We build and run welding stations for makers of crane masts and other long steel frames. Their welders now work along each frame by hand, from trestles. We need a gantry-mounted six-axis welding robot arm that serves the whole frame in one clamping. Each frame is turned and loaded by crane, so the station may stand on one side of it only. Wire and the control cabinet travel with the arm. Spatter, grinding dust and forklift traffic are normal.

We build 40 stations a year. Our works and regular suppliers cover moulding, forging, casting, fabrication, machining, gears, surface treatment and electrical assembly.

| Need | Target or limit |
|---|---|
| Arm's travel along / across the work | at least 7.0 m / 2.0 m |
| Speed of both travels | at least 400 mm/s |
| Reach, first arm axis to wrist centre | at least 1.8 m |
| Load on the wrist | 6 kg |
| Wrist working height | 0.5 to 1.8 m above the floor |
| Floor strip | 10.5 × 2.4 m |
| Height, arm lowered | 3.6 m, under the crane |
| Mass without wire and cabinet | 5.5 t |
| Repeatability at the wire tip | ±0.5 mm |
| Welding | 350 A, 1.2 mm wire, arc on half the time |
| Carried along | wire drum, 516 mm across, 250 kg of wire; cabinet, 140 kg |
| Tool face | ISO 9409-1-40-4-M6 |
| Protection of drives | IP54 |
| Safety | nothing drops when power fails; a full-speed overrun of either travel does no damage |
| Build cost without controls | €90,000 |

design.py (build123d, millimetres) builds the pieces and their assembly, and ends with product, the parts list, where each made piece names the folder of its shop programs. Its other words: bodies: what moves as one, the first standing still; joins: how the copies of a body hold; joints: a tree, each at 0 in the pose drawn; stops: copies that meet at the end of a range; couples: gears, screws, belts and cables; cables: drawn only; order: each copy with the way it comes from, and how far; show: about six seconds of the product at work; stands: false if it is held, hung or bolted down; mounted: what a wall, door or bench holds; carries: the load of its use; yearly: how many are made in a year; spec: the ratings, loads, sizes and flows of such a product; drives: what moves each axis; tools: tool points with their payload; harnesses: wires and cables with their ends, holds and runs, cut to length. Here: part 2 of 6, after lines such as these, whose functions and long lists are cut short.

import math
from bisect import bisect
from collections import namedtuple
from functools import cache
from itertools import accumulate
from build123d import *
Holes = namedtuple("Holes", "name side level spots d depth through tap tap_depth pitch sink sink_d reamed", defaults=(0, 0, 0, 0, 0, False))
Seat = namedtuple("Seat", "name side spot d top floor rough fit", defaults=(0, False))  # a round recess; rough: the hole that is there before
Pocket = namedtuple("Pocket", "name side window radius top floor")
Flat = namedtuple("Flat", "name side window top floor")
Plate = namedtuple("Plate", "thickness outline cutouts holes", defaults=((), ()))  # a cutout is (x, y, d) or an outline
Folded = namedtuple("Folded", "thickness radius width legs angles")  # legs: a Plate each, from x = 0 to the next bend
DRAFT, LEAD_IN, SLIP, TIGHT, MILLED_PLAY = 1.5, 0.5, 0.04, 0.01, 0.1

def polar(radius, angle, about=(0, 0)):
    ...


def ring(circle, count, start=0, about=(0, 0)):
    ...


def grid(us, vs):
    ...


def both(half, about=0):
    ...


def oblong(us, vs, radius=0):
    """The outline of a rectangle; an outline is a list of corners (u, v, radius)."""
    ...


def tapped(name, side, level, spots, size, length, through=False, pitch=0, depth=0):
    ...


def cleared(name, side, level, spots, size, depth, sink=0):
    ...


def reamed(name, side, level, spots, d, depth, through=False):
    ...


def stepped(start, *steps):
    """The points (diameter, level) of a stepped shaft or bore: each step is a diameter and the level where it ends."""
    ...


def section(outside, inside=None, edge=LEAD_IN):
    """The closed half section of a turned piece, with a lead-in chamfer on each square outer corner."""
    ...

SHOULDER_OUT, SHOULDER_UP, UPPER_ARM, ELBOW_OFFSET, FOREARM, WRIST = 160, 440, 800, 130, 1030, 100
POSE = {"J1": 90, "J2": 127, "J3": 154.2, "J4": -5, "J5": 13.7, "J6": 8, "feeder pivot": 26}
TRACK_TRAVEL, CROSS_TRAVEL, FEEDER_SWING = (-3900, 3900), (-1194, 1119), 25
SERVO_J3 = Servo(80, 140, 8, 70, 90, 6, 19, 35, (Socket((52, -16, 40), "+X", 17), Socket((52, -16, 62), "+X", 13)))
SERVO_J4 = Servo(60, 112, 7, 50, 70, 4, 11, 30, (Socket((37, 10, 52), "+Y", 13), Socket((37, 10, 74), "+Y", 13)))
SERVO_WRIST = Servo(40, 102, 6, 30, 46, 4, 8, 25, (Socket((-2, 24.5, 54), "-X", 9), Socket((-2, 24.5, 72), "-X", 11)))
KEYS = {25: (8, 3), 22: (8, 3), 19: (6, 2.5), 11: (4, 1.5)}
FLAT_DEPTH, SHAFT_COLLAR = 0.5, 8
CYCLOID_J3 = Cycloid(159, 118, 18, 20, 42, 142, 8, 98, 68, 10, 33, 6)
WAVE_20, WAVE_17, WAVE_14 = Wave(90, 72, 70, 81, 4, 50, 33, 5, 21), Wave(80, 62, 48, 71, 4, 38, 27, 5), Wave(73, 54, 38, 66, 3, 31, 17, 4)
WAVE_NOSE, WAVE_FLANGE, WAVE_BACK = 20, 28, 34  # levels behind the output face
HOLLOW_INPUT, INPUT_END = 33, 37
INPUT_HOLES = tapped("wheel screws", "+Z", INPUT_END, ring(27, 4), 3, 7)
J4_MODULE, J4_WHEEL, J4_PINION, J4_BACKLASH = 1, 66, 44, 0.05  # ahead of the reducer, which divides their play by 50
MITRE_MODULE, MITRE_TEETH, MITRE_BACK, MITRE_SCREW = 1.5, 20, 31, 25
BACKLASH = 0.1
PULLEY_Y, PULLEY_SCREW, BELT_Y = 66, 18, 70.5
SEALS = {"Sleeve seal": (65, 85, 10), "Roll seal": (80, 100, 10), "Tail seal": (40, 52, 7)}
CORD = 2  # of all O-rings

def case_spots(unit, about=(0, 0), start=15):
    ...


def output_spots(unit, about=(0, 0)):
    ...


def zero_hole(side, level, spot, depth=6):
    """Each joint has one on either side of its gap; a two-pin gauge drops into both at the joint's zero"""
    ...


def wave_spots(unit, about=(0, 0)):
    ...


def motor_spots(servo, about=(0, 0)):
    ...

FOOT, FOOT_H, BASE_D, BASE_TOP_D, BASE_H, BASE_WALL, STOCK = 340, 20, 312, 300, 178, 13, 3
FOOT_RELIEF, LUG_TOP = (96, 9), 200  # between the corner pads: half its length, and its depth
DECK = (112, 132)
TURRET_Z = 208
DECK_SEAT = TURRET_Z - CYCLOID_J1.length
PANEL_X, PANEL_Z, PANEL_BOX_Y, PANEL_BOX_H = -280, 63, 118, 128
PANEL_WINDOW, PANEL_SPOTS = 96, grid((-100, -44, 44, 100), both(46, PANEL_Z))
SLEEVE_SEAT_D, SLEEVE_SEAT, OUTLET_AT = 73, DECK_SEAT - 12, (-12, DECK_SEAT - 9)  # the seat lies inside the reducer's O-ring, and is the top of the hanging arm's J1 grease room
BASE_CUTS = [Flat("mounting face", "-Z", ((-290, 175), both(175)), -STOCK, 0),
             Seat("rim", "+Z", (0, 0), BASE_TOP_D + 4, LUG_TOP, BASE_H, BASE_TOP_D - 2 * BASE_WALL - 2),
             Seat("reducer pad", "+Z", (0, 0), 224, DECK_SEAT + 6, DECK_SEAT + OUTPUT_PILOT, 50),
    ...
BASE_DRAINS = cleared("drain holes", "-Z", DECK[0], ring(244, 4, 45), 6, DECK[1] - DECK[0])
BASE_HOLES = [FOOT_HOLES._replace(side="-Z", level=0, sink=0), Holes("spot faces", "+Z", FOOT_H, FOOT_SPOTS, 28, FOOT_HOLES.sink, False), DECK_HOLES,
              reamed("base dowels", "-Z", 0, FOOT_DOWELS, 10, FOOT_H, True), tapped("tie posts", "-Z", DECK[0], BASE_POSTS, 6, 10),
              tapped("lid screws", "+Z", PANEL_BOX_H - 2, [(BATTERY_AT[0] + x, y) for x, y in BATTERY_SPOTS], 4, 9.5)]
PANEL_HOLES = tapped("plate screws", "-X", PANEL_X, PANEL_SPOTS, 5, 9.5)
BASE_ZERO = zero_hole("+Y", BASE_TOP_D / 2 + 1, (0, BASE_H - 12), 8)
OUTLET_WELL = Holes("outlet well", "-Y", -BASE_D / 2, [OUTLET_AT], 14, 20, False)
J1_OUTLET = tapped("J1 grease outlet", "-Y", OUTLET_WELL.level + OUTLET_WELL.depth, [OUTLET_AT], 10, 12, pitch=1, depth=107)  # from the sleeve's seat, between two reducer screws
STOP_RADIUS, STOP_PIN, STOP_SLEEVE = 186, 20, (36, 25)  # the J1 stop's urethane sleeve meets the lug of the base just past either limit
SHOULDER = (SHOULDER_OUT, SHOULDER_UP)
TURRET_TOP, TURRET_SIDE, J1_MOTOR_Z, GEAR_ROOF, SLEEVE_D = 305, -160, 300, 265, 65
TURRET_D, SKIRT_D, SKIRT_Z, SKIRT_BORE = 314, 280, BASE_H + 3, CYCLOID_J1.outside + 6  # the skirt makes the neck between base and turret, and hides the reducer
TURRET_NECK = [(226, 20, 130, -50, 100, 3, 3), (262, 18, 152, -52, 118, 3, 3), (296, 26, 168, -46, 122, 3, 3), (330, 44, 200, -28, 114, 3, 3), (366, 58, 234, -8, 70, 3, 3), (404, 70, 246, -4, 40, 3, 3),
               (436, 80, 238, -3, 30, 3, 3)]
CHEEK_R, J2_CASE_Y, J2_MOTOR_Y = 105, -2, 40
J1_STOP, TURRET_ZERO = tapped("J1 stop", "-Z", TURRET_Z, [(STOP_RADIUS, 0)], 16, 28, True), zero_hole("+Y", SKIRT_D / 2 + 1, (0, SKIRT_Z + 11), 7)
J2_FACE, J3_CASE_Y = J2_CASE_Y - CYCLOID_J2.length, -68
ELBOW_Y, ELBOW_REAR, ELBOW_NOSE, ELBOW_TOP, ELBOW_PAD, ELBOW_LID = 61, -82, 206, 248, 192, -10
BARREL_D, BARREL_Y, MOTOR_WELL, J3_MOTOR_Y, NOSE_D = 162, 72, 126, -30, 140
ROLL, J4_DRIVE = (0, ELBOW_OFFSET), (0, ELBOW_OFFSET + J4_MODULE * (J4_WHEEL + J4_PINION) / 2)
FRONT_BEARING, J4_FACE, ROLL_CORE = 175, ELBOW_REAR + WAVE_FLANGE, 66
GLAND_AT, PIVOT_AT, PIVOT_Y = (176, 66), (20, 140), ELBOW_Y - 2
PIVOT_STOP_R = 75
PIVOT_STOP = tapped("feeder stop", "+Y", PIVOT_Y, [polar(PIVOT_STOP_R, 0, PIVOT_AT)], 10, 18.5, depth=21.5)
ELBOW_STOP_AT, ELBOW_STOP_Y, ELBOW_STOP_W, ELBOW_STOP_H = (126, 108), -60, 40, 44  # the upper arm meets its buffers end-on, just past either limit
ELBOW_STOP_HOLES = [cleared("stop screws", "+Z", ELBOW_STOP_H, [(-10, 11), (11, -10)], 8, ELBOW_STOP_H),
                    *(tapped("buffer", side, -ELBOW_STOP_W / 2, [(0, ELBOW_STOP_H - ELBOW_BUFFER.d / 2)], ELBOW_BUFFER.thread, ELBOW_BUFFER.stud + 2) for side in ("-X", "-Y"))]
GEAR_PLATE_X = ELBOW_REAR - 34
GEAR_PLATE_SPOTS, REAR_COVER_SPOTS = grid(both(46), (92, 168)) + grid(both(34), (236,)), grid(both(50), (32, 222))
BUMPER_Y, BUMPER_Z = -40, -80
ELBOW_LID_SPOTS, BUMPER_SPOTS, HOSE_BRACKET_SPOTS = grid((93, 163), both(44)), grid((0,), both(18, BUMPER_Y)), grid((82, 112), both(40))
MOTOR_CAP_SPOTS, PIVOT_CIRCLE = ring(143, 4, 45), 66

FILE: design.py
ELBOW_CUTS = [Seat("reducer face", "-Y", (0, 0), BARREL_D + 6, J3_CASE_Y - STOCK, J3_CASE_Y),
              Seat("reducer pilot", "-Y", (0, 0), CYCLOID_J3.pilot + MILLED_PLAY, J3_CASE_Y, J3_CASE_Y + CYCLOID_J3.spigot + 2, 0, True),
              Seat("motor pilot", "-Y", (0, 0), SERVO_J3.pilot, J3_CASE_Y + CYCLOID_J3.spigot + 2, J3_MOTOR_Y + 4, 0, True),
              Seat("gland face", "-Y", GLAND_AT, 50, -ELBOW_Y - 2, -ELBOW_Y + 2),
              Seat("stop face", "-Y", ELBOW_STOP_AT, 60, -NOSE_D / 2, ELBOW_STOP_Y),
              Seat("cap face", "+Y", (0, 0), BARREL_D + 6, BARREL_Y + STOCK, BARREL_Y, MOTOR_WELL - 10),
              Seat("motor seat", "+Y", (0, 0), 116, J3_MOTOR_Y + STOCK + 1, J3_MOTOR_Y, SERVO_J3.pilot),
              Seat("pivot seat", "+Y", PIVOT_AT, 80, NOSE_D / 2, PIVOT_Y),
              Seat("feeder stop face", "+Y", PIVOT_STOP.spots[0], 30, NOSE_D / 2, PIVOT_Y),
              Flat("rear face", "-X", (both(70), (0, ELBOW_TOP + 6)), ELBOW_REAR - 6, ELBOW_REAR),
              Seat("J4 flange room", "-X", ROLL, WAVE_20.outside + 2, ELBOW_REAR, ELBOW_REAR + 13, ROLL_CORE - 4),
              Seat("J4 pilot", "-X", ROLL, WAVE_20.pilot, ELBOW_REAR + 13, J4_FACE, ROLL_CORE - 4, True),
              Seat("nose face", "+X", ROLL, NOSE_D + 6, ELBOW_NOSE + 5, ELBOW_NOSE, ROLL_CORE - 4),
              Seat("seal seat", "+X", ROLL, 100, ELBOW_NOSE, ELBOW_NOSE - 11, ROLL_CORE - 4, True),
              Seat("front bearing seat", "+X", ROLL, 95 - 2 * TIGHT, ELBOW_NOSE - 11, FRONT_BEARING - 0.5, ROLL_CORE - 4, True),  # the reducer alone locates the shaft endwise
              Seat("bearing relief", "+X", ROLL, 86, FRONT_BEARING - 0.5, FRONT_BEARING - 2, ROLL_CORE - 4),
              Pocket("lid face", "-Z", ((83, 200), both(76)), 11, ELBOW_LID - 5, ELBOW_LID),
              Pocket("bumper flat", "-Z", (both(46), (J3_CASE_Y - 14, 24)), 11, BUMPER_Z - 5, BUMPER_Z),
              Pocket("bracket pad", "+Z", ((62, 146), both(76)), 11, ELBOW_PAD + 8, ELBOW_PAD)]
J3_PORT = tapped("J3 grease port", "-Z", BUMPER_Z, [(0, BUMPER_Y)], 10, 11, True, 1, 47)
GLAND_HOLE = tapped("gland", "-Y", -ELBOW_Y + 2, [GLAND_AT], 32, 10, True, 1.5)
HOUSING_HOLES = [tapped("case screws", "-Y", J3_CASE_Y, case_spots(CYCLOID_J3), 8, 19), GLAND_HOLE, J3_PORT, PIVOT_STOP,
                 tapped("stop screws", "-Y", ELBOW_STOP_Y, [(ELBOW_STOP_AT[0] + x, ELBOW_STOP_AT[1] + z) for x, z in ELBOW_STOP_HOLES[0].spots], 8, 18),
                 tapped("motor screws", "+Y", J3_MOTOR_Y, motor_spots(SERVO_J3), 6, 13.5, depth=15.5), tapped("cap screws", "+Y", BARREL_Y, MOTOR_CAP_SPOTS, 4, 9.5),
                 tapped("pivot screws", "+Y", PIVOT_Y, ring(PIVOT_CIRCLE, 4, 45, PIVOT_AT), 6, 12), tapped("gear plate screws", "-X", ELBOW_REAR, GEAR_PLATE_SPOTS, 6, 17),
                 tapped("lid screws", "-Z", ELBOW_LID, ELBOW_LID_SPOTS, 4, 9.5), tapped("bumper screws", "-Z", BUMPER_Z, BUMPER_SPOTS, 4, 9.5),
                 tapped("bracket screws", "+Z", ELBOW_PAD, HOSE_BRACKET_SPOTS, 6, 14)]
ELBOW_DRAINS = [cleared("drain holes", side, s * ELBOW_Y, [(-72, 60), (100, 30), (-34, 205), (170, 24)], 6, 36) for side, s in (("+Y", 1), ("-Y", -1))]
HOUSING_ZERO = zero_hole("+Z", ELBOW_OFFSET + NOSE_D / 2, (ELBOW_NOSE - 9, 0))
GEAR_PLATE_OUTLINE = oblong(both(ELBOW_Y - 1), (22, ELBOW_TOP - 1), 18)
GEAR_PLATE_POST = (-24, 92)
TAIL_SEAL = GEAR_PLATE_X + 3
GEAR_PLATE_CUTS = [Seat("wheel room", "+X", ROLL, WAVE_20.cap, ELBOW_REAR, ELBOW_REAR - 19, 0, True), Seat("seal seat", "+X", ROLL, 52, ELBOW_REAR - 19, TAIL_SEAL, 0, True),
                   Seat("tube way", "+X", ROLL, 30, TAIL_SEAL, GEAR_PLATE_X - 1), Pocket("cable window", "+X", ((-27, 42), (36, 74)), 11, ELBOW_REAR, GEAR_PLATE_X - 1),
                   Seat("pinion room", "-X", J4_DRIVE, SERVO_J4.pilot - 0.6, GEAR_PLATE_X, ELBOW_REAR - 3), Seat("motor pilot", "-X", J4_DRIVE, SERVO_J4.pilot, GEAR_PLATE_X, GEAR_PLATE_X + 4, SERVO_J4.pilot - 0.6, True)]
GEAR_PLATE_SCREWS = cleared("plate screws", "-X", GEAR_PLATE_X, GEAR_PLATE_SPOTS, 6, ELBOW_REAR - GEAR_PLATE_X, 19)
J4_CASE_SCREWS = tapped("reducer screws", "+X", ELBOW_REAR, ring(WAVE_20.circle, 8, 90, ROLL)[1:], 4, 9.5)  # the pinion takes the place of the eighth
GEAR_PLATE_HOLES = [GEAR_PLATE_SCREWS, J4_CASE_SCREWS, tapped("motor screws", "-X", GEAR_PLATE_X, motor_spots(SERVO_J4, J4_DRIVE), 4, 11),
                    tapped("cover screws", "-X", GEAR_PLATE_X, REAR_COVER_SPOTS, 4, 9.5), tapped("tie post", "-X", GEAR_PLATE_X, [GEAR_PLATE_POST], 6, 10)]
SHAFT_FACE, FOREARM_ROOT, SHAFT_BORE, SHAFT_FLOOR, ROLL_TUBE_D = 211, 225, 44, J4_FACE + 8, 20
ROLL_SHAFT = section(stepped(J4_FACE - 1.5, (58, FRONT_BEARING - 2), (60 + TIGHT, FRONT_BEARING + 18), (69, FRONT_BEARING + 20), (80, SHAFT_FACE)),
                     stepped(J4_FACE - 1.5, (WAVE_20.output, J4_FACE), (ROLL_TUBE_D, SHAFT_FLOOR - 1)) + [(ROLL_TUBE_D, SHAFT_FLOOR)] + stepped(SHAFT_FLOOR, (SHAFT_BORE, SHAFT_FACE)))
HUB_SPOTS, ROOT_SPOTS, ROOT_DOWELS = ring(65, 8, 22.5), grid(both(41), both(41)), grid(both(58), (0,))
SHAFT_SCREWS = cleared("output screws", "+Z", SHAFT_FLOOR, output_spots(WAVE_20), 5, SHAFT_FLOOR - J4_FACE)
ROLL_SHAFT_HOLES = [tapped("hub screws", "+Z", SHAFT_FACE, HUB_SPOTS, 6, 11), SHAFT_SCREWS._replace(side="-Z", level=J4_FACE)]
ROLL_TUBE = section(stepped(GEAR_PLATE_X - 7, (26, GEAR_PLATE_X - 2), (ROLL_TUBE_D - 0.1, SHAFT_FLOOR)), [(24, GEAR_PLATE_X - 7), (18, GEAR_PLATE_X - 2), (18, SHAFT_FLOOR)], 0.2)  # keeps the wires off the reducer's input
ROLL_HUB_D = 138
ROLL_HUB = section(stepped(SHAFT_FACE - 3, (ROLL_HUB_D, FOREARM_ROOT)), stepped(SHAFT_FACE - 3, (80 + SLIP, SHAFT_FACE), (SHAFT_BORE, FOREARM_ROOT)))
HUB_SCREWS, HUB_ZERO = cleared("hub screws", "+Z", FOREARM_ROOT, HUB_SPOTS, 6, FOREARM_ROOT - SHAFT_FACE, 7), zero_hole("+Y", ROLL_HUB_D / 2, (0, SHAFT_FACE + 5))
ROLL_HUB_HOLES = [HUB_SCREWS, tapped("forearm screws", "+Z", FOREARM_ROOT, ROOT_SPOTS, 8, 17, True), reamed("forearm dowels", "+Z", FOREARM_ROOT, ROOT_DOWELS, 6, 9)]
WHEEL_TEETH, WHEEL_END, PINION_TEETH_Z = (INPUT_END - 2, INPUT_END + 8), J4_FACE - TAIL_SEAL - 1, (-27, -17)  # levels as on the reducer, and as on the motor
WHEEL_SCREWS = cleared("wheel screws", "+Z", INPUT_END + 5, INPUT_HOLES.spots, 3, 5)
ROLL_WHEEL_BLANK = section(stepped(WHEEL_TEETH[0], (J4_MODULE * (J4_WHEEL + 2), WHEEL_TEETH[1]), (SEALS["Tail seal"][0], WHEEL_END - 3)) + [(SEALS["Tail seal"][0] - 2, WHEEL_END)],
                           stepped(WHEEL_TEETH[0], (HOLLOW_INPUT + SLIP / 2, INPUT_END), (WAVE_20.hollow, WHEEL_SCREWS.level), (34, WHEEL_END)), 0.3)
PINION_HUB_END = -5
ROLL_PINION_BLANK = section(stepped(PINION_TEETH_Z[0], (J4_MODULE * (J4_PINION + 2), PINION_TEETH_Z[1]), (24, PINION_HUB_END)), stepped(PINION_TEETH_Z[0], (SERVO_J4.shaft, PINION_HUB_END)), 0.3)
ROLL_PINION_TAP = tapped("set screw", "+Y", 12, [(0, -11)], 4, 7, True)
COVER_WALL, COVER_STOCK, COVER_PRINT = 4, 4, 24  # the stock on a cover's joint face holds its runner
REAR_COVER = [(GEAR_PLATE_X, 60, 22, 247, 18), (GEAR_PLATE_X - 63, 57, 30, 244, 22), (GEAR_PLATE_X - 126, 54, 106, 240, 26), (GEAR_PLATE_X - 136, 46, 124, 232, 24)]  # x, half width, from z, to z, corner
REAR_COVER_HOLES = cleared("cover screws", "-X", GEAR_PLATE_X - 4, REAR_COVER_SPOTS, 4, 4)
MOTOR_CAP_D, MOTOR_CAP_H, CAP_SHOULDER = 122, 48, 10
MOTOR_CAP_HOLES = cleared("cap screws", "+Z", CAP_SHOULDER + 2, MOTOR_CAP_SPOTS, 4, CAP_SHOULDER + 2, CAP_SHOULDER - 2)
LID_PLAN, LID_H = oblong((84, 175), both(53), 9), 16
ELBOW_LID_HOLES = cleared("lid screws", "-Z", ELBOW_LID - 4, ELBOW_LID_SPOTS, 4, 4)
LID_NOTCHES = [Pocket("screw notch", "-Z", (both(14, x + math.copysign(7, x - 128)), both(14, y + math.copysign(7, y))), 6.5, ELBOW_LID - LID_H, ELBOW_LID_HOLES.level) for x, y in ELBOW_LID_SPOTS]
BUMPER_HOLES = cleared("block screws", "-Z", BUMPER_Z - 22, BUMPER_SPOTS, 4, 22, 5)
HOSE_BRACKET_X, INCH_BUTTON, GUIDE_BAR, GUIDE_SPOTS = 70, (-18, -86), (38, 16, (-30, 130)), grid((19,), (-10, 50))  # the bar: width, thickness, ends
BRACKET_FRONT = [(0, -62, 0), (5, -62, 2), (5, -68, 2), (-38, -68, 10), (-38, -104, 18), (60, -90, 14), (78, -62, 0), (85, -62, 0), (85, 70, 0), (0, 70, 0)]  # its ear holds the button
HOSE_BRACKET = Folded(4, 4, (-62, 70), [Plate(4, [(0, -62, 8), (62, -62, 0), (62, 70, 0), (0, 70, 8)], [(x - HOSE_BRACKET_X, y, 6.6) for x, y in HOSE_BRACKET_SPOTS]), Plate(4, BRACKET_FRONT, [(*INCH_BUTTON, 16)]),
                                        Plate(4, [(0, -62, 0), (GUIDE_BAR[0], -62, 12), (GUIDE_BAR[0], 70, 12), (0, 70, 0)], [(*s, 6.6) for s in GUIDE_SPOTS])], (90, -90))
GUIDE_BAR_HOLES = tapped("guide screws", "-Z", 0, GUIDE_SPOTS, 6, GUIDE_BAR[1], True)
GUIDE_D, GUIDE_WALL, GUIDE_Y = 40, 3, (-32, 138)
GUIDE_AT = (GUIDE_BAR[0] / 2, GUIDE_BAR[1] + GUIDE_D / 2)  # from the bar's seat

# ---------------------------------------------------------------- wire feeder on its hollow pivot: levels along y
PIVOT_END, PIVOT_FACE = 131, 143
PIVOT_BEARINGS = (72, PIVOT_END - 7)
PIVOT_HOUSING = section(stepped(PIVOT_Y, (80 - 0.1, PIVOT_Y + 10), (53, PIVOT_END)), stepped(PIVOT_Y, (42, PIVOT_BEARINGS[0]), (37 - TIGHT, PIVOT_BEARINGS[0] + 7), (34, PIVOT_BEARINGS[1]), (37 - TIGHT, PIVOT_END)))
PIVOT_SCREWS = cleared("pivot screws", "+Z", PIVOT_Y + 10, ring(PIVOT_CIRCLE, 4, 45), 6, 10)
PIVOT_HOUSING_HOLES = [PIVOT_SCREWS._replace(side="-Z", level=PIVOT_Y)]
PIVOT_THREAD = (63, PIVOT_BEARINGS[0])  # M25 x 1.5, for a KM5 locknut
PIVOT_SHAFT = section(stepped(PIVOT_THREAD[0], (25, PIVOT_THREAD[1])) + stepped(PIVOT_THREAD[1] + 1, (25 + TIGHT, PIVOT_END), (28, PIVOT_END + 2), (64, PIVOT_FACE)), stepped(PIVOT_THREAD[0], (16, PIVOT_FACE)))
PIVOT_SPOTS, BRACKET_PIVOT, POST_NECK, FEEDER_SLEEVE = ring(48, 4, 45), (35, 0), 16, (28, 16)  # the post's urethane sleeve runs in a slot of the bracket
POST_END = PIVOT_FACE - 8 + FEEDER_SLEEVE[1]
STOP_POST = section(stepped(PIVOT_Y, (25, PIVOT_FACE - 8), (POST_NECK, POST_END)), stepped(PIVOT_Y, (10.5, POST_END)))
SLOT_MIDDLE, SLOT_HALF = 270 - POSE["feeder pivot"], FEEDER_SLEEVE[0] / 2 + 1
PIVOT_SHAFT_HOLES = [tapped("bracket screws", "+Z", PIVOT_FACE, PIVOT_SPOTS, 6, 10, True)]
FEEDER_SHELF, FEEDER_SPOTS, FEEDER_LINE = -92, grid(both(30), (178, 214)), (190, -12)  # the wire runs along x through FEEDER_LINE


def slot_wall(radius):
    """The corners of one wall of the stop slot; its ends lie against the sleeve."""
    ends = [(*polar(FEEDER_SLEEVE[0] / 2, SLOT_MIDDLE + s * (FEEDER_SWING + 90), polar(radius, SLOT_MIDDLE + s * FEEDER_SWING, BRACKET_PIVOT)), SLOT_HALF - 2) for s in (-1, 1)]
    return [ends[0], (*polar(radius / math.cos(math.radians(FEEDER_SWING)), SLOT_MIDDLE, BRACKET_PIVOT), radius), ends[1]]


BRACKET_DROP = BRACKET_PIVOT[0] - FEEDER_SHELF - 4
BRACKET_EAR = [(*polar(radius, SLOT_MIDDLE + angle, BRACKET_PIVOT), corner) for radius, angle, corner in ((108, -44, 20), (126, 0, 100), (108, 44, 20))]
FEEDER_BRACKET = Folded(4, 4, both(45), [Plate(4, [*BRACKET_EAR, (80, -45, 10), (BRACKET_DROP, -45, 0), (BRACKET_DROP, 45, 0), (0, 34, 20)],
                                               [(BRACKET_PIVOT[0] + u, v, 6.6) for u, v in PIVOT_SPOTS] + [(*BRACKET_PIVOT, 16), slot_wall(PIVOT_STOP_R + SLOT_HALF) + slot_wall(PIVOT_STOP_R - SLOT_HALF)[::-1]]),
                                         Plate(4, [(0, -45, 0), (78, -45, 8), (78, 45, 8), (0, 45, 0)], [(y - PIVOT_FACE - 8, x, 6.6) for x, y in FEEDER_SPOTS])], (90,))
FEEDER_HOLES = tapped("foot", "-Z", FEEDER_SHELF, FEEDER_SPOTS, 6, 14, True)
FEEDER_OUTLET, FEEDER_INLET, FEEDER_BELLY, FEEDER_PORTS = 96, -85, FEEDER_LINE[1] + 34, FEEDER_LINE[1] + 56

# ---------------------------------------------------------------- forearm and wrist: x along the forearm, y along the bend axis
TUBE_D, TUBE_BORE, ROOT_D, ROOT_SEAT, RIB_END = 94, 80, 138, 239, 350
FORK_R, FORK_GAP, FORK_Y, FORK_SEAT = 47, 40, 62, 50
J5_BELT, J6_BELT = 120, 170  # centre distances of the 340 and 440 mm belts
J5_MOTOR_X, J6_MOTOR_X, BEND = FOREARM - J5_BELT, FOREARM - J6_BELT, (FOREARM, 0)
MOTOR_WINDOW = oblong((J6_MOTOR_X - 28, J5_MOTOR_X + 25), both(31), 9)
MOTOR_PLATE_Z, TIE_BRIDGE = 37, (775, 11)
COVER_SPOTS = [(43.5, 0), (-65, -41), (-65, 41), *(polar(41, a, (-J6_BELT, 0)) for a in (155, 205))]  # about the bend axis
FOREARM_CUTS, FOREARM_HOLES = [], []
for side, s in (("-Y", -1), ("+Y", 1)):
    FOREARM_CUTS += [Flat("cover face", side, ((J6_MOTOR_X - 55, FOREARM + 55), both(52)), s * (FORK_Y + 4), s * FORK_Y),
                     Seat("flange seat", side, BEND, WAVE_17.outside + 0.6, s * FORK_Y, s * FORK_SEAT),
                     Seat("pilot", side, BEND, WAVE_17.pilot, s * FORK_SEAT, s * (FORK_GAP - 2), 0, True)]
    FOREARM_HOLES += [tapped("flange screws", side, s * FORK_SEAT, wave_spots(WAVE_17, BEND), 4, 11, True),
                      tapped("motor plate screws", side, s * FORK_Y, grid((J6_MOTOR_X if s > 0 else J5_MOTOR_X,), both(MOTOR_PLATE_Z)), 4, 11),
                      tapped("cover screws", side, s * FORK_Y, [(FOREARM + x, z) for x, z in COVER_SPOTS], 3, 8)]
for side, s in (("-Z", -1), ("+Z", 1)):
    FOREARM_CUTS += [Pocket("root face", side, ((FOREARM_ROOT - 24, FOREARM_ROOT), both(84)), 11, s * 70, -s * 0.5),
                     *(Pocket("screw seat", side, ((ROOT_SEAT, ROOT_SEAT + 26), ys), 6.5, s * 66, s * 33.5) for ys in ((-76, -27), (27, 76)))]
ROOT_HOLES = [cleared("forearm screws", "-X", FOREARM_ROOT, ROOT_SPOTS, 8, ROOT_SEAT - FOREARM_ROOT), reamed("dowels", "-X", FOREARM_ROOT, ROOT_DOWELS, 6, 9)]
FORK_ZERO = zero_hole("+Z", FORK_R, (FOREARM, FORK_GAP + 5))
MOTOR_PLATE = Plate(3, [(-9, -41.5, 3), (9, -41.5, 3), (22, -24, 5), (22, 24, 5), (9, 41.5, 3), (-9, 41.5, 3), (-22, 24, 5), (-22, -24, 5)],
                    [(0, 0, SERVO_WRIST.pilot + 0.2), *((*s, 4.5) for s in motor_spots(SERVO_WRIST)), *(oblong(both(4.25), both(2.25, z), 2.25) for z in both(MOTOR_PLATE_Z))])
BELT_COVER_H, BELT_ROOM_H, COVER_RIM = 32, 27, 12
COVER_PLAN = [(-J6_BELT, 0, FORK_R), (0, 0, FORK_R)]
J5_CROWN, J6_CROWN = ([(-150, 0, 38), (0, 0, 42)], 22), ([(-J6_BELT, 0, 34), (0, 0, 32)], 14)  # the circles that a cover's crown wraps, and its bevel; J5's stays short, where the folded forearm passes the shoulder
BELT_COVER_HOLES = cleared("cover screws", "+Z", BELT_COVER_H, COVER_SPOTS, 3, BELT_COVER_H, BELT_COVER_H - COVER_RIM + 3)
PULLEY_TAP, MITRE_TAP = tapped("set screw", "+X", 10, [(0, PULLEY_SCREW)], 3, 6.5, True), tapped("set screw", "+X", 11, [(0, MITRE_SCREW)], 3, 7.5, True)
TRUNNION = section(stepped(MITRE_BACK, (35 + TIGHT, 38), (39, 41), (WAVE_17.pilot - SLIP, FORK_SEAT), (WAVE_17.outside, FORK_SEAT + 8), (34, PULLEY_Y)),
                   stepped(MITRE_BACK, (22 - TIGHT, MITRE_BACK + 7), (19, PULLEY_Y - 7), (22 - TIGHT, PULLEY_Y)))
TRUNNION_HOLES = cleared("flange screws", "+Z", FORK_SEAT + 8, wave_spots(WAVE_17), 4, 8)
CROSS_SHAFT_ENDS = (11, PULLEY_Y + 21)
CROSS_SHAFT = section(stepped(CROSS_SHAFT_ENDS[0], (8 - TIGHT, MITRE_BACK), (8 + TIGHT, PULLEY_Y), (8 - TIGHT, CROSS_SHAFT_ENDS[1])))
CROSS_SHAFT_FLATS = [Pocket("set screw flat", "+X", (both(9), both(3, z)), 2.6, 4, 4 - FLAT_DEPTH) for z in (MITRE_SCREW, PULLEY_Y + PULLEY_SCREW - 1)]
WRIST_Y, J5_FACE, J6_FACE = 38, -FORK_SEAT + WAVE_NOSE, WRIST - 12
WRIST_FRONT = J6_FACE - WAVE_FLANGE
WRIST_ROWS = [(-47, -44, 4, -30, 30, 3, 3), (-41, -56, 20, -38, 38, 4, 4), (-28, -64, 35, -41, 41, 5, 5), (0, -59, 44, -41, 41, 5, 5), (30, -50, 43, -41, 41, 4, 4), (50, -43, 40, -40, 40, 2.7, 2.7),
              (WRIST_FRONT + STOCK, -39, 39, -39, 39, 2, 2)]  # from the hump behind the bend axis it tapers into the round nose
WRIST_CUTS = [*(Flat("side", side, ((-50, WRIST_FRONT + 6), (-66, 50)), s * (WRIST_Y + 4), s * WRIST_Y) for side, s in (("+Y", 1), ("-Y", -1))),
              Flat("nose face", "+X", (both(44), both(44)), WRIST_FRONT + 7, WRIST_FRONT),
              Seat("gear room", "+Y", (0, 0), 43, WRIST_Y, J5_FACE + 8), Seat("bearing seat", "+Y", (0, 0), 47 - TIGHT, WRIST_Y, MITRE_BACK - 0.5, 43, True),  # the reducer alone locates the wrist endwise
              Seat("reducer room", "-Y", (0, 0), WAVE_17.pilot + 2, -WRIST_Y, J5_FACE - 1.5), Seat("output pilot", "-Y", (0, 0), WAVE_17.output, J5_FACE - 1.5, J5_FACE, 0, True),
              Seat("gear way", "+X", (0, 0), 35, WRIST_FRONT, 10), Seat("J6 pilot", "+X", (0, 0), WAVE_14.cap, WRIST_FRONT, WRIST_FRONT - 7, 35, True)]
WRIST_SCREWS = cleared("output screws", "+Y", J5_FACE + 8, output_spots(WAVE_17), 5, 8)
WRIST_HOLES = [WRIST_SCREWS._replace(side="-Y", level=J5_FACE), tapped("J6 screws", "+X", WRIST_FRONT, wave_spots(WAVE_14), 3, 10)]
WRIST_ZERO = zero_hole("+Z", 44, (0, WRIST_Y - 18), 8)
WRIST_NOSE = section([(78, WRIST_FRONT + 0.3), (78, 69), (58, 90), (55, 93)], stepped(WRIST_FRONT + 0.3, (WAVE_14.outside + 0.4, J6_FACE - WAVE_NOSE), (WAVE_14.pilot + 0.1, 87), (50.6, 93)))
NOSE_HOLES = cleared("J6 screws", "+Z", 90, wave_spots(WAVE_14), 3, 22, 13)
NOSE_ZERO, FLANGE_ZERO = zero_hole("+Y", 37.5, (0, 75), 11)._replace(through=True), zero_hole("+Y", 25, (0, WRIST - 3.5))
TOOL_FLANGE = section(stepped(J6_FACE - 1.5, (50, WRIST)), stepped(J6_FACE - 1.5, (WAVE_14.output, J6_FACE), (8, J6_FACE + 4), (25, WRIST)), 0.3)  # ISO 9409-1-40-4-M6
FLANGE_SPOTS, FLANGE_DOWEL = ring(40, 4, 45), [(20, 0)]

FLANGE_SCREWS = cleared("output screws", "+Z", J6_FACE + 4, output_spots(WAVE_14), 4, 4)
TOOL_FLANGE_HOLES = [FLANGE_SCREWS, tapped("tool screws", "+Z", WRIST, FLANGE_SPOTS, 6, 13.5, True), reamed("tool dowel", "+Z", WRIST, FLANGE_DOWEL, 6, 8)]

# ---------------------------------------------------------------- torch: x from the tool flange
ADAPTER_H, MOUNT_H, INSULATOR_H = 16, 62, 6
MOUNT_ADAPTER = section(stepped(-3, (25 - SLIP, 0), (63, ADAPTER_H)))  # ISO 9409-1-40-4-M6
MOUNT_SPOTS, HOLDER_SPOTS = ring(52, 4), ring(28, 4, 45)
TOOL_SCREWS = cleared("tool screws", "+Z", ADAPTER_H, FLANGE_SPOTS, 6, ADAPTER_H, 7)
ADAPTER_DOWELS = reamed("mount dowels", "+Z", ADAPTER_H, ring(32, 2, 90), 4, 7)
MOUNT_ADAPTER_HOLES = [TOOL_SCREWS, tapped("mount screws", "+Z", ADAPTER_H, MOUNT_SPOTS, 4, 9.5), reamed("tool dowel", "+Z", ADAPTER_H, FLANGE_DOWEL, 6, ADAPTER_H, True), ADAPTER_DOWELS]
MOUNT_SCREWS = cleared("mount screws", "+Z", MOUNT_H, MOUNT_SPOTS, 4, MOUNT_H, MOUNT_H - 8)
MOUNT_THREADS = tapped("holder screws", "+Z", MOUNT_H, HOLDER_SPOTS, 5, 12)
MOUNT_DOWELS = reamed("insulator dowels", "+Z", MOUNT_H, ring(48, 2, 45), 4, 7)
MOUNT_SOCKET = Rot(0, 0, -45) * Pos(36, 0, 21) * Rot(0, 90, 0)  # M8, of the break contact
BUSH_D, BUSH_LENGTH, BUSH_FLANGE = 7, 17, (11, 2)  # these bushes keep the holder's screws off it
HOLDER_FOOT = (ADAPTER_H + MOUNT_H + INSULATOR_H, 102)
HOLDER_DOWELS = reamed("insulator dowels", "-X", HOLDER_FOOT[0], ring(48, 2, 135), 4, 7)  # each pair of dowels ends half-way through the insulator
INSULATOR = section(stepped(0, (62, INSULATOR_H)))
INSULATOR_HOLES = [cleared("holder screws", "+Z", INSULATOR_H, HOLDER_SPOTS, 5, INSULATOR_H), reamed("dowels", "+Z", INSULATOR_H, MOUNT_DOWELS.spots + HOLDER_DOWELS.spots, 4, INSULATOR_H, True)]
TORCH_LINE, HOLDER_X, HOLDER_R, HOLDER_UNDER = (0, -130), (50, 182), 28, -72
HOLDER_BLOCK = [(-HOLDER_R, HOLDER_UNDER, 3), (-HOLDER_R, TORCH_LINE[1] - HOLDER_R, HOLDER_R), (HOLDER_R, TORCH_LINE[1] - HOLDER_R, HOLDER_R), (HOLDER_R, HOLDER_UNDER, 3)]
HOLDER_ARM = [(-34, 31, 31), (-HOLDER_R, HOLDER_UNDER + 10, 40), *HOLDER_BLOCK[1:3], (HOLDER_R, HOLDER_UNDER + 10, 40), (34, 31, 31)]
HOLDER_SCREWS = Holes("holder screws", "+X", HOLDER_FOOT[1], HOLDER_SPOTS, BUSH_D + 0.1, HOLDER_FOOT[1] - HOLDER_FOOT[0], True)
TORCH_BORE, SHIELD_X, SHIELD_SCREW, SHIELD_LEG = 35, (58, 156), 125, 38
# The cap's four screws, under the shield, clamp the torch in the holder; the nut draws its flange against the holder's end, and the flange's dowel clocks it
SPLIT_GAP, CAP_SEAT, TORCH_CAP_SPOTS, TORCH_PIN_R = 0.25, 6, grid(both(22), (68, 146)), 22.5
HOLDER_SPLIT = Flat("split face", "-Z", (HOLDER_X, both(HOLDER_R + 1)), TORCH_LINE[1] - HOLDER_R, TORCH_LINE[1] + SPLIT_GAP)
HOLDER_BORE = Holes("torch bore", "-X", HOLDER_X[0], [TORCH_LINE], TORCH_BORE, HOLDER_X[1] - HOLDER_X[0], True)
HOLDER_HOLES = [HOLDER_SCREWS._replace(side="-X", level=HOLDER_FOOT[0]), HOLDER_BORE, HOLDER_DOWELS, reamed("torch dowel", "-X", HOLDER_X[0], [(0, TORCH_LINE[1] + TORCH_PIN_R)], 4, 7),
                tapped("cap screws", "-Z", HOLDER_SPLIT.floor, [(x, y) for y, x in TORCH_CAP_SPOTS], 4, 11.5)]
HOLDER_CAP = section(stepped(HOLDER_X[0] + SPLIT_GAP, (2 * HOLDER_R, HOLDER_X[1] - SPLIT_GAP)), stepped(HOLDER_X[0] + SPLIT_GAP, (TORCH_BORE, HOLDER_X[1] - SPLIT_GAP)))
HOLDER_CAP_CUTS = [Flat("split face", "+X", (both(HOLDER_R + 1), HOLDER_X), HOLDER_R, -SPLIT_GAP),
                   *(Pocket("screw seat", "-X", (both(9.5, y + math.copysign(5, y)), both(4.5, z)), 3.5, -HOLDER_R + 5, -CAP_SEAT) for y, z in TORCH_CAP_SPOTS)]
CAP_SCREWS, SHIELD_THREAD = cleared("cap screws", "-X", -CAP_SEAT, TORCH_CAP_SPOTS, 4, CAP_SEAT - SPLIT_GAP), tapped("shield screw", "-X", -HOLDER_R, [(0, SHIELD_SCREW)], 4, HOLDER_R - TORCH_BORE / 2 + 0.5, True)
TORCH_SHIELD = Folded(1, HOLDER_R, SHIELD_X, [Plate(1, [(0, SHIELD_X[0], 4), (SHIELD_LEG, SHIELD_X[0], 0), (SHIELD_LEG, SHIELD_X[1], 0), (0, SHIELD_X[1], 4)]),
                                             Plate(1, [(0, SHIELD_X[0], 0), (SHIELD_LEG, SHIELD_X[0], 4), (SHIELD_LEG, SHIELD_X[1], 4), (0, SHIELD_X[1], 0)])], (180,))
SHIELD_HOLE = cleared("shield screw", "+X", SHIELD_LEG + HOLDER_R + 1, [(SHIELD_SCREW, HOLDER_R + 1)], 4, 2)

# The torch is a brazed copper core, potted in a stainless sleeve and jacket that carry no current. The core takes the current from the elbow to the tip, and the gas along
# the wire's liner. Water runs through its two side tubes and round a chamber at the head, which cools the tip through the diffuser and the nozzle through a ceramic tube
BRAZE, SLEEVE_X, NUT_X, BODY_X = 0.1, (38, 250), (HOLDER_X[1], 250), (58, 104)
JACKET_D, JACKET_WALL, NECK_D, NECK_WALL, WATER_D, WATER_WALL, WATER_OFFSET = 20, 1, 7, 1, 3.5, 0.5, 5.9
ELBOW_D, ELBOW_WALL, ELBOW_SOCKET, BODY_D, TUBE_SOCKET, SPIGOT_D, SPIGOT_OFFSET = 16, 4, 14, 28, 6, 4, 10.9
NECK = (14, 45, 140, 4)  # straight, bend, radius, straight
NECK_SEAT, TUBE_SEAT, SPIGOT = SLEEVE_X[1] - NECK[0] + 2, BODY_X[1] - TUBE_SOCKET, (14, 20, 12, 20)
PACKAGE_BENDS, PACKAGE_ROLL, PACKAGE_TURN = ((36, 90, 120, 14), (14, 45, 120, 72)), 20, 195  # an S of wide bends, which the filler wire takes without a set
SLEEVE_THREAD = (HOLDER_X[1] + 18, HOLDER_X[1] - 2)  # M30 x 1.5
SLEEVE_INSIDE = [(38, SLEEVE_X[0] + 8), (BODY_D + 3.5, BODY_X[1] + 4), (JACKET_D - 2 * JACKET_WALL, NECK_SEAT)]
TORCH_SLEEVE = section(stepped(SLEEVE_X[0], (52, HOLDER_X[0]), (TORCH_BORE - SLIP / 2, HOLDER_X[1] - 6), (30, SLEEVE_THREAD[0]), (22.5, SLEEVE_X[1])),
                       stepped(SLEEVE_X[0], *SLEEVE_INSIDE, (JACKET_D + BRAZE, SLEEVE_X[1])), 0.3)
TORCH_PIN = reamed("torch dowel", "-Z", SLEEVE_X[0], [(TORCH_PIN_R, 0)], 4, HOLDER_X[0] - SLEEVE_X[0], True)
TORCH_BODY = section(stepped(BODY_X[0], (BODY_D, BODY_X[1])), stepped(BODY_X[0], (ELBOW_D + BRAZE, BODY_X[0] + ELBOW_SOCKET), (NECK_D - 2 * NECK_WALL, TUBE_SEAT), (NECK_D + BRAZE, BODY_X[1])), 0.2)
WATER_SPOTS, SPIGOT_SPOTS = grid(both(WATER_OFFSET), (0,)), grid(both(SPIGOT_OFFSET), (0,))
BODY_HOLES = [Holes("tube sockets", "+Z", BODY_X[1], WATER_SPOTS, WATER_D + BRAZE, TUBE_SOCKET, False), Holes("spigot sockets", "-Z", BODY_X[0], SPIGOT_SPOTS, SPIGOT_D + BRAZE, TUBE_SOCKET, False),
              Holes("water ways", "-Z", BODY_X[0], SPIGOT_SPOTS, 3, 34, False)]
WATER_LINK, LINK_PLACES = Holes("water link", "+Z", 0, [(0, 0)], 2.5, 27, False), [Rot(0, 0, a) * Pos(WATER_OFFSET, 0, BODY_X[1] - TUBE_SOCKET / 2) * Rot(0, -9, 0) for a in (0, 180)]
SPIGOT_PLACES, ELBOW_POTTED = [Rot(0, 0, a) * Pos(SPIGOT_OFFSET, 0, BODY_X[0] + TUBE_SOCKET) * Rot(180, 0, 0) for a in (0, 180)], BODY_X[0] + ELBOW_SOCKET - SLEEVE_X[0]
NECK_NUT = section([(42, NUT_X[0]), (42, NUT_X[0] + 26), (33, NUT_X[0] + 31), (33, NUT_X[0] + 44), (26, NUT_X[1])], stepped(NUT_X[0], (30, SLEEVE_THREAD[0] + 4), (26, NUT_X[0] + 48), (23, NUT_X[1])))
NUT_FLATS = [Pocket("spanner flat", "+Z", (both(9, s * 28), both(16)), 5.5, NUT_X[0] + 31, NUT_X[0] + 12) for s in (-1, 1)]  # 38 across
# Levels from the jacket's end:
HEAD_D, CHAMBER_D, COLLAR_X, CHAMBER, HEAD_END, NOZZLE_END = 18, 15.6, (3, 22), (8, 17), 44, 88
NECK_COLLAR = section(stepped(COLLAR_X[0], (HEAD_D, COLLAR_X[1])), stepped(COLLAR_X[0], (NECK_D + BRAZE, CHAMBER[0]), (CHAMBER_D, COLLAR_X[1])), 0.2)
COLLAR_HOLES = Holes("water tubes", "-Z", COLLAR_X[0], WATER_SPOTS, WATER_D + BRAZE, CHAMBER[0] - COLLAR_X[0], True)
NECK_HEAD = section(stepped(CHAMBER[1], (CHAMBER_D - BRAZE, COLLAR_X[1]), (HEAD_D, HEAD_END)), stepped(CHAMBER[1], (NECK_D + BRAZE, HEAD_END - 3), (10.2, HEAD_END)), 0.2)
HEAD_THREAD = tapped("diffuser", "+Z", HEAD_END - 3, [(0, 0)], 10, 14, depth=17)
DIFFUSER_THREAD, TIP_START, TIP_SEAT, TIP_END, STICK_OUT = (HEAD_END - 15, HEAD_END - 2.5), HEAD_END + 10, HEAD_END + 18, HEAD_END + 41, 15  # M6 contact tip for 1.2 mm wire
DIFFUSER = section(stepped(DIFFUSER_THREAD[0], (HEAD_THREAD.tap, HEAD_END), (16, HEAD_END + 4), (11, TIP_SEAT)), stepped(DIFFUSER_THREAD[0], (5, TIP_START - 1), (6, TIP_SEAT)), 0.3)
GAS_HOLES = Holes("gas holes", "+X", 5.5, [(0, HEAD_END + 6.5)], 2.5, 11, True)
DIFFUSER_FLATS = [Pocket("spanner flat", "+Z", (both(9), both(4, s * 10.5)), 3.1, HEAD_END + 4, HEAD_END - 0.5) for s in (-1, 1)]  # 13 across
CERAMIC_D, NOZZLE_D, NOZZLE_SEAT, NOZZLE_THREAD = 21, 27, 21, (23, 41)  # M24 x 1
NOZZLE_BUSH = section(stepped(COLLAR_X[0], (NOZZLE_D, NOZZLE_SEAT), (24, NOZZLE_THREAD[1])), stepped(COLLAR_X[0], (CERAMIC_D + 0.1, NOZZLE_THREAD[1])), 0.3)
NOZZLE = section([(NOZZLE_D, NOZZLE_SEAT), (NOZZLE_D, 68), (18.5, NOZZLE_END)], stepped(NOZZLE_SEAT, (24.2, NOZZLE_THREAD[0]), (24, NOZZLE_THREAD[1] + 1.5), (22.9, 63)) + [(15, 73), (15, NOZZLE_END)], 0.3)
ELBOW_SLEEVE_D, HOSE_OFFSET, FITTING_Z = 22, 16, (-24, 20)  # the package's fitting, from the elbow's end
GUARD_WHEEL_D, GUARD_WHEEL_W = 76, 30
GUARD_WHEEL = section([(66, 0), (GUARD_WHEEL_D, 6), (GUARD_WHEEL_D, GUARD_WHEEL_W - 6), (66, GUARD_WHEEL_W)], [(ELBOW_SLEEVE_D + 2, 0), (ELBOW_SLEEVE_D - 0.3, 3), (ELBOW_SLEEVE_D - 0.3, GUARD_WHEEL_W)])
GUARD_WHEEL_HOLES = Holes("hoses and lead", "+Z", GUARD_WHEEL_W, ring(2 * HOSE_OFFSET, 4)[1:], 7, GUARD_WHEEL_W, True)
KINK_GUARD, KINK_ROLL, KINK_D, KINK_BORE, FERRULE_LENGTH = (24, 65, 130, 16), 45, 38, 28, 44  # on the package's end at the feeder


# ================================================================ features, used inside BuildPart
ADD, CUT, KEEP = Mode.ADD, Mode.SUBTRACT, Mode.INTERSECT


def point(axis, level, spot=(0, 0)):
    u, v = spot
    return Vector({"X": (level, u, v), "Y": (u, level, v), "Z": (u, v, level)}[axis[-1]])


def way(side):
    return point(side, -1 if side[0] == "-" else 1)


def across(axis, level):
    """The sketch plane across an axis, on which a spot keeps its two numbers."""
    return {"X": Plane.YZ, "Y": Plane.XZ, "Z": Plane.XY}[axis[-1]].offset(-level if axis[-1] == "Y" else level)


def toward(side, level=0, spot=(0, 0), spin=0):
    """The place whose z points to that side."""
    return Location(Plane(point(side, level, spot), (0, 1, 0) if side[-1] == "X" else (1, 0, 0), way(side))) * Rot(0, 0, spin)


def shape(outline):
    """The sketch of an outline with rounded corners, or of a circle (u, v, d)."""
    if isinstance(outline, Face):
        return outline
    if isinstance(outline, tuple):
        return Face(Wire.make_circle(outline[2] / 2, Plane((*outline[:2], 0))))
    corners, ends, edges = [Vector(u, v) for u, v, _ in outline], [], []
    for a, b, c, (*_, radius) in zip(corners[-1:] + corners, corners, corners[1:] + corners[:1], outline):
        back, on = (a - b).normalized(), (c - b).normalized()
        half = math.radians(back.get_angle(on)) / 2
        ends.append([b + d * (radius / math.tan(half)) for d in (back, on)])
        if radius:
            edges.append(Edge.make_three_point_arc(ends[-1][0], b + (back + on).normalized() * (radius / math.sin(half) - radius), ends[-1][1]))
    edges += [Edge.make_line(p[1], q[0]) for p, q in zip(ends, ends[1:] + ends[:1]) if (p[1] - q[0]).length > 1e-6]
    return Face(Wire.combine(edges, 1e-5)[0])


def wrapped(circles):
    """The sketch inside a band drawn anticlockwise round circles (u, v, radius)."""
    pairs, edges = list(zip(circles, circles[1:] + circles[:1])), []
    normals = [math.degrees(math.atan2(b[1] - a[1], b[0] - a[0]) - math.acos((a[2] - b[2]) / math.dist(a[:2], b[:2]))) for a, b in pairs]
    for (a, b), arrive, leave in zip(pairs, normals[-1:] + normals, normals):
        edges.append(Edge.make_three_point_arc(*(polar(a[2], arrive + (leave - arrive) % 360 * f, a) for f in (0, 0.5, 1))))
        edges.append(Edge.make_line(polar(a[2], leave, a), polar(b[2], leave, b)))
    return Face(Wire(edges))


def hexagon(flats):
    return [(*corner, 0) for corner in ring(flats / math.cos(math.radians(30)), 6)]


def prism(outline, axis, start, end, mode=ADD):
    extrude(across(axis, start) * shape(outline), abs(end - start), point(axis, end - start).normalized(), mode=mode)


def block(xs, ys, zs, radius=0, mode=ADD):
    prism(oblong(xs, ys, radius), "Z", *zs, mode)


def rod(d, axis, start, end, spot=(0, 0), mode=ADD):
    prism((*spot, d), axis, start, end, mode)


def drafted(outline, axis, start, end, edge=0, mode=ADD, draft=DRAFT):
    """An extrusion that narrows from start to end, with its far edge rounded."""
    face, direction = across(axis, start) * shape(outline), point(axis, end - start)
    face = face if face.normal_at().dot(direction) > 0 else -face
    solid = Solid.extrude_taper(face, direction, draft) if draft else Solid.extrude(face, direction)
    far = solid.faces().sort_by(Axis((0, 0, 0), direction))[-1]
    add(solid.fillet(edge, far.edges()) if edge else solid, mode=mode)


def turned(points, axis="Z", spot=(0, 0), mode=ADD):
    """A half section of points (diameter, level) or (diameter, level, radius), revolved."""
    at = toward("+" + axis, 0, spot)
    half = shape([(p[0] / 2, p[1], p[2] if len(p) > 2 else 0) for p in points])
    revolve(at * (Plane.XZ * half), Axis(at.position, way(axis)), mode=mode)


def lofted(axis, sections, mode=ADD, ruled=False):
    loft([across(axis, level) * shape(outline) for level, outline in sections], ruled=ruled, mode=mode)


def oval(x, u0, u1, v0, v1, above, below, mid, slope):
    """A section across x, u0 to u1 wide at the parting mid, and v0 to v1 high. Above and below it, 2 is an ellipse and 6 nearly square; slope is the draft."""
    u, half, edges, turns = (u0 + u1) / 2, (u1 - u0) / 2, [], [k * math.pi / 400 for k in range(401)]
    for high, power in ((v1 - mid, above), (v0 - mid, below)):
        lean = min(slope * abs(high), 0.6 * half)
        rise = [math.sin(t) ** (2 / power) if 0 < k < 400 else 0 for k, t in enumerate(turns)]
        fine = [Vector(x, u + (half - lean * r) * math.copysign(abs(math.cos(t)) ** (2 / power), math.cos(t)), mid + high * r) for t, r in zip(turns, rise)]
        along = [0, *accumulate((b - a).length for a, b in zip(fine, fine[1:]))]
        spots = [(bisect(along, s) - 1, s) for s in (along[-1] * k / 12 for k in range(1, 12))]
        points = [fine[0], *(fine[i] + (fine[i + 1] - fine[i]) * ((s - along[i]) / (along[i + 1] - along[i])) for i, s in spots), fine[-1]]
        edges.append(Edge.make_spline(points, [Vector(0, -lean, s * high).normalized() * (along[-1] / 12) for s in (1, -1)], parameters=list(range(13)), scale=False))
    return Wire(edges)


def round_start(rows, depth, mid):
    """Puts rows in front that close the first one over that depth, as if it were turned about the pull."""
    x, u0, u1, v0, v1, *powers = rows[0]
    u, front = (u0 + u1) / 2, []
    for f in (0.12, 0.2, 0.3, 0.4, 0.5, 0.6, 0.7, 0.8, 0.87, 0.93, 0.97):
        back = math.sqrt(1 - f * f)
        above, below = ((1 - back ** power) ** (1 / power) for power in powers)
        front.append((x - depth * back, u + (u0 - u) * f, u + (u1 - u) * f, mid + (v0 - mid) * below, mid + (v1 - mid) * above, *(2 + (power - 2) * f for power in powers)))
    return front + rows


def even(rows):
    """Rows at even steps, on curves that pass through the given ones and never overshoot them."""
    steps = [math.hypot(b[0] - a[0], max(abs(v - u) for u, v in zip(a[1:5], b[1:5]))) for a, b in zip(rows, rows[1:])]
    rates = [[(v - u) / h for u, v in zip(a, b)] for a, b, h in zip(rows, rows[1:], steps)]
    slopes = [rates[0], *([2 * p * q / (p + q) if p * q > 0 else 0 for p, q in zip(a, b)] for a, b in zip(rates, rates[1:])), rates[-1]]
    out, count = [], min(max(round(sum(steps) / 15), 14), 44)
    for i in range(count):
        s, k = i * sum(steps) / (count - 1), 0
        while k < len(steps) - 1 and s > steps[k]:
            s, k = s - steps[k], k + 1
        t, h = s / steps[k], steps[k]
        out.append([(1 + 2 * t) * (1 - t) ** 2 * a + t * (1 - t) ** 2 * h * p + t * t * (3 - 2 * t) * b + t * t * (t - 1) * h * q for a, b, p, q in zip(rows[k], rows[k + 1], slopes[k], slopes[k + 1])])
    return out


def flowing(rows, axis, mid=0, mode=ADD):
    """A smooth body along x or z that is parted at y = mid. Its rows are: place, width from and to, y from and to, fullness toward +y and -y."""
    rows = even(rows if axis == "Z" else [(x, -u1, -u0, *rest) for x, u0, u1, *rest in rows])
    near = [(rows[max(k - 1, 0)], rows[min(k + 1, len(rows) - 1)]) for k in range(len(rows))]
    steep = [min(math.hypot(1, max(abs(b[1] - a[1]), abs(b[2] - a[2])) / (b[0] - a[0])), 4) for a, b in near]
    at = Plane((0, 0, 0), way(axis), (0, 1, 0))
    add(Solid.make_loft([at * oval(*row, mid, math.tan(math.radians(DRAFT)) * s) for row, s in zip(rows, steep)]), mode=mode)


def parted(outline, levels, edge, mid=0):
    """A lump that is drafted both ways from the parting at y = mid."""
    for level in levels:
        drafted(outline, "Y", mid, level, edge)


def drilled(*groups, tip=0.18):
    """Holes with their counterbores, threads at the major diameter, and the drill's point where they are blind."""
    for h in groups:
        steps = [(h.sink_d, -h.sink)] * bool(h.sink) + [(h.tap, -h.tap_depth)] * bool(h.tap) + [(h.d, -h.depth)] * (h.depth > h.tap_depth)
        with BuildPart(mode=Mode.PRIVATE) as tool:
            turned([(0, 0), *stepped(0, *steps), (0, -h.depth - (0 if h.through or h.d > 25 else tip * h.d))])
        add([toward(h.side, h.level, spot) * tool.part for spot in h.spots], mode=CUT)


def milled(*cuts):
    for c in cuts:
        if isinstance(c, Seat):
            lead = math.copysign(LEAD_IN, c.floor - c.top)
            mouth = [(c.d + 2 * LEAD_IN, c.top), (c.d, c.top + lead)] if c.fit else [(c.d, c.top)]
            turned([(0, c.top), *mouth, (c.d, c.floor), (0, c.floor)], c.side[-1], c.spot, CUT)
        else:
            prism(oblong(*c.window, getattr(c, "radius", 0)), c.side, c.top, c.floor, CUT)


def flat_plate(plate):
    prism(plate.outline, "Z", 0, plate.thickness)
    for cutout in plate.cutouts:
        prism(cutout, "Z", 0, plate.thickness, CUT)
    drilled(*plate.holes)


def leg_length(leg):
    return max(corner[0] for corner in leg.outline)


def bend_axis(sheet, angle):
    """The level of a bend's axis over the underside of the leg before it; a positive angle folds upward."""
    return sheet.radius + sheet.thickness if angle > 0 else -sheet.radius


def leg_places(sheet):
    """Where each leg of a folded sheet lies."""
    places = [Location()]
    for leg, angle in zip(sheet.legs, sheet.angles):
        arm = bend_axis(sheet, angle)
        places.append(places[-1] * Pos(leg_length(leg), 0, arm) * Rot(0, -angle, 0) * Pos(0, 0, -arm))
    return places


def folded(sheet):
    for at, leg, angle in zip(leg_places(sheet), sheet.legs, (*sheet.angles, 0)):
        with BuildPart(mode=Mode.PRIVATE) as flange:
            flat_plate(leg)
        add(at * flange.part)
        if angle:
            edge = across("X", leg_length(leg)) * shape(oblong(sheet.width, (0, sheet.thickness)))
            revolve(at * edge, Axis((leg_length(leg), 0, bend_axis(sheet, angle)), (0, -angle, 0)).located(at), abs(angle))


def box_section(width, height, wall, axis, start, end):
    prism(oblong(both(width / 2), both(height / 2), 2 * wall), axis, start, end)
    prism(oblong(both(width / 2 - wall), both(height / 2 - wall), wall), axis, start, end, CUT)


def tube_end(path):
    """The far end of a tube that starts along z and bends toward x."""
    first, angle, radius, last = path
    return Pos(radius, 0, first) * Rot(0, angle, 0) * Pos(-radius, 0, last)


def bent_tube(d, wall, path, at=Location(), mode=ADD):
    """A wall of None makes it solid."""
    first, angle, radius, last = path
    annulus = Face(Wire.make_circle(d / 2), [Wire.make_circle(d / 2 - wall)] if wall else [])
    with BuildPart(mode=Mode.PRIVATE) as tube:
        extrude(annulus, first)
        revolve(Pos(0, 0, first) * annulus, Axis((radius, 0, first), (0, 1, 0)), angle)
        extrude(tube_end(path) * annulus, -last)
    add(at * tube.part, mode=mode)


def core_path(offset, end):
    """A tube of the torch's core, that far inside the jacket's bend, and to that level past the jacket's end."""
    return NECK_SEAT + NECK[0] - TUBE_SEAT, NECK[1], NECK[2] - offset, NECK[3] + end


def flank(module, teeth, backlash=BACKLASH):
    """A 20 degree involute flank from root to tip: radius, and angle from the middle of the tooth."""
    pitch = module * teeth / 2
    base, root = pitch * math.cos(math.radians(20)), pitch - 1.25 * module
    involute = lambda r: math.tan(math.acos(min(base / r, 1))) - math.acos(min(base / r, 1))
    radii = [root + 2.25 * module * f for f in (0, 0.18, 0.36, 0.68, 1)]
    return [(r, math.degrees((math.pi * module / 2 - backlash) / (2 * pitch) + involute(pitch) - involute(r))) for r in radii]


def toothed(side, teeth):
    """The sketch of a gear from one flank."""
    edges = []
    for k in range(teeth):
        up, down = ([polar(r, 360 * k / teeth + s * a) for r, a in side][::-s] for s in (-1, 1))
        edges += [Edge.make_three_point_arc(*up[:3]), Edge.make_three_point_arc(*up[2:]), Edge.make_line(up[-1], down[0]),
                  Edge.make_three_point_arc(*down[:3]), Edge.make_three_point_arc(*down[2:]), Edge.make_line(down[-1], polar(side[0][0], 360 * (k + 1) / teeth - side[0][1]))]
    return Face(Wire(edges))


def keyway(shaft, start, end):
    width, height = KEYS[shaft]
    block((0, shaft / 2 + height + 0.3), both(width / 2), (start, end), mode=CUT)


def ring_groove(bore, level, into):
    """A face groove that squeezes an O-ring by a quarter."""
    turned([(bore - 0.8, level), (bore + 4.8, level), (bore + 4.8, level + into * 0.75 * CORD), (bore - 0.8, level + into * 0.75 * CORD)], mode=CUT)


# ================================================================ castings: the outer body, its cores, then the machining
def base_body():
    with BuildPart() as part:
        drafted(oblong(both(FOOT / 2), both(FOOT / 2), 24), "Z", -STOCK, FOOT_H, 3)
        turned([(0, 0), (BASE_D + 20, 0), (BASE_D + 20, FOOT_H - 1), (BASE_D, FOOT_H + 2, 10), (BASE_TOP_D - 1, LUG_TOP), (0, LUG_TOP)])  # it is milled standing on this rim, which is then cut down
        drafted(oblong((PANEL_X - 5.5, -60), both(PANEL_BOX_Y), 12), "Z", -STOCK, PANEL_BOX_H, 6)  # connector box
        drafted(oblong((-STOP_RADIUS - 18, -144), both(12), 5), "Z", DECK[0], LUG_TOP, 2)  # J1 stop lug
        inside = BASE_TOP_D - 2 * BASE_WALL
        turned([(0, LUG_TOP), (inside + 1, LUG_TOP), (inside - 3, DECK[1], 6), (208, DECK[1], 4), (198, DECK_SEAT + 6, 2), (0, DECK_SEAT + 6)], mode=CUT)
        rib = [(20, DECK[1] - 1, 0), (20, DECK[1], 0), (13, DECK[1], 5), (9, DECK_SEAT + 2, 5)]  # it covers the J1 grease outlet
        prism([(OUTLET_AT[0] + s * u, z, radius) for s in (1, -1) for u, z, radius in rib[::s]], "Y", -inside / 2 - 6, -90)
    return part.part


def base_core(prints=30):
    with BuildPart() as part:
        for outline, edge in (((0, 0, BASE_D - 2 * BASE_WALL), 8), (oblong((PANEL_X + 16, -60), both(PANEL_BOX_Y - 13), 16), 5)):
            drafted(outline, "Z", -STOCK, DECK[0], edge)
            drafted(outline, "Z", -STOCK, -prints)
        turned([(0, DECK[0] - 1), (61, DECK[0] - 1), (58, DECK_SEAT + prints), (0, DECK_SEAT + prints)])
        prism(oblong(both(PANEL_WINDOW), both(38, PANEL_Z), 11), "X", PANEL_X - 5, PANEL_X + 25)
        drafted(oblong((PANEL_X - prints, PANEL_X - 2), both(PANEL_WINDOW + 6), 4), "Z", -STOCK, DECK[0] - 6)
        block((PANEL_X - 10, PANEL_X - 2), both(PANEL_WINDOW + 2), (-STOCK, DECK[0] - 6))
    return part.part


def make_base():
    with BuildPart() as part:
        add(base_body())
        add(base_core(), mode=CUT)
        milled(*BASE_CUTS)
        drilled(*BASE_HOLES, BASE_DRAINS, PANEL_HOLES, BASE_ZERO)
        drilled(OUTLET_WELL, J1_OUTLET, tip=0.3)
    return part.part


@cache
def turret_body():
    with BuildPart() as part:
        turned([(0, SKIRT_Z - 7), (SKIRT_D, SKIRT_Z - 7), (SKIRT_D, TURRET_Z - 4, 3), (TURRET_D, TURRET_Z + 1, 10), (TURRET_D, TURRET_TOP + 1, 42), (0, TURRET_TOP + 1)])
        parted(oblong((-191, -40), (220, TURRET_TOP + 3), 16), (-56, 100), 14)  # under the J1 motor
        drafted(oblong((-127, 42), (TURRET_Z + 1, TURRET_TOP + 5), 20), "Y", 0, TURRET_SIDE - STOCK, 12)  # behind the side plate
        drafted(oblong((-52, 46), (250, TURRET_TOP + 5), 12), "Y", 0, 148, 8)  # under the tie post; the vise bears on it
        parted(oblong((130, STOP_RADIUS + 19), (TURRET_Z - 3, TURRET_Z + J1_STOP.depth), 8), both(24), 5)  # J1 stop lug
        prism([(-180, SKIRT_Z - 1.4, 0), (0, SKIRT_Z - 5, 0), (180, SKIRT_Z - 1.4, 0), (180, TURRET_TOP - 3.6, 0), (0, TURRET_TOP, 0), (-180, TURRET_TOP - 3.6, 0)], "X", -220, 220, KEEP)
        flowing(TURRET_NECK, "Z")
        turned([(0, J2_CASE_Y - STOCK), (2 * CHEEK_R - 0.4, J2_CASE_Y - STOCK), (2 * CHEEK_R, 0), (2 * CHEEK_R - 1.4, 23, 14), (176, J2_MOTOR_Y + 4, 8), (0, J2_MOTOR_Y + 4)], "Y", SHOULDER)
        drafted(oblong(both(15, SHOULDER_OUT), (SHOULDER_UP + 76, SHOULDER_UP + CHEEK_R - 0.2), 6), "Y", 4, J2_MOTOR_Y - 2, 3)  # round the grease port
    return part.part
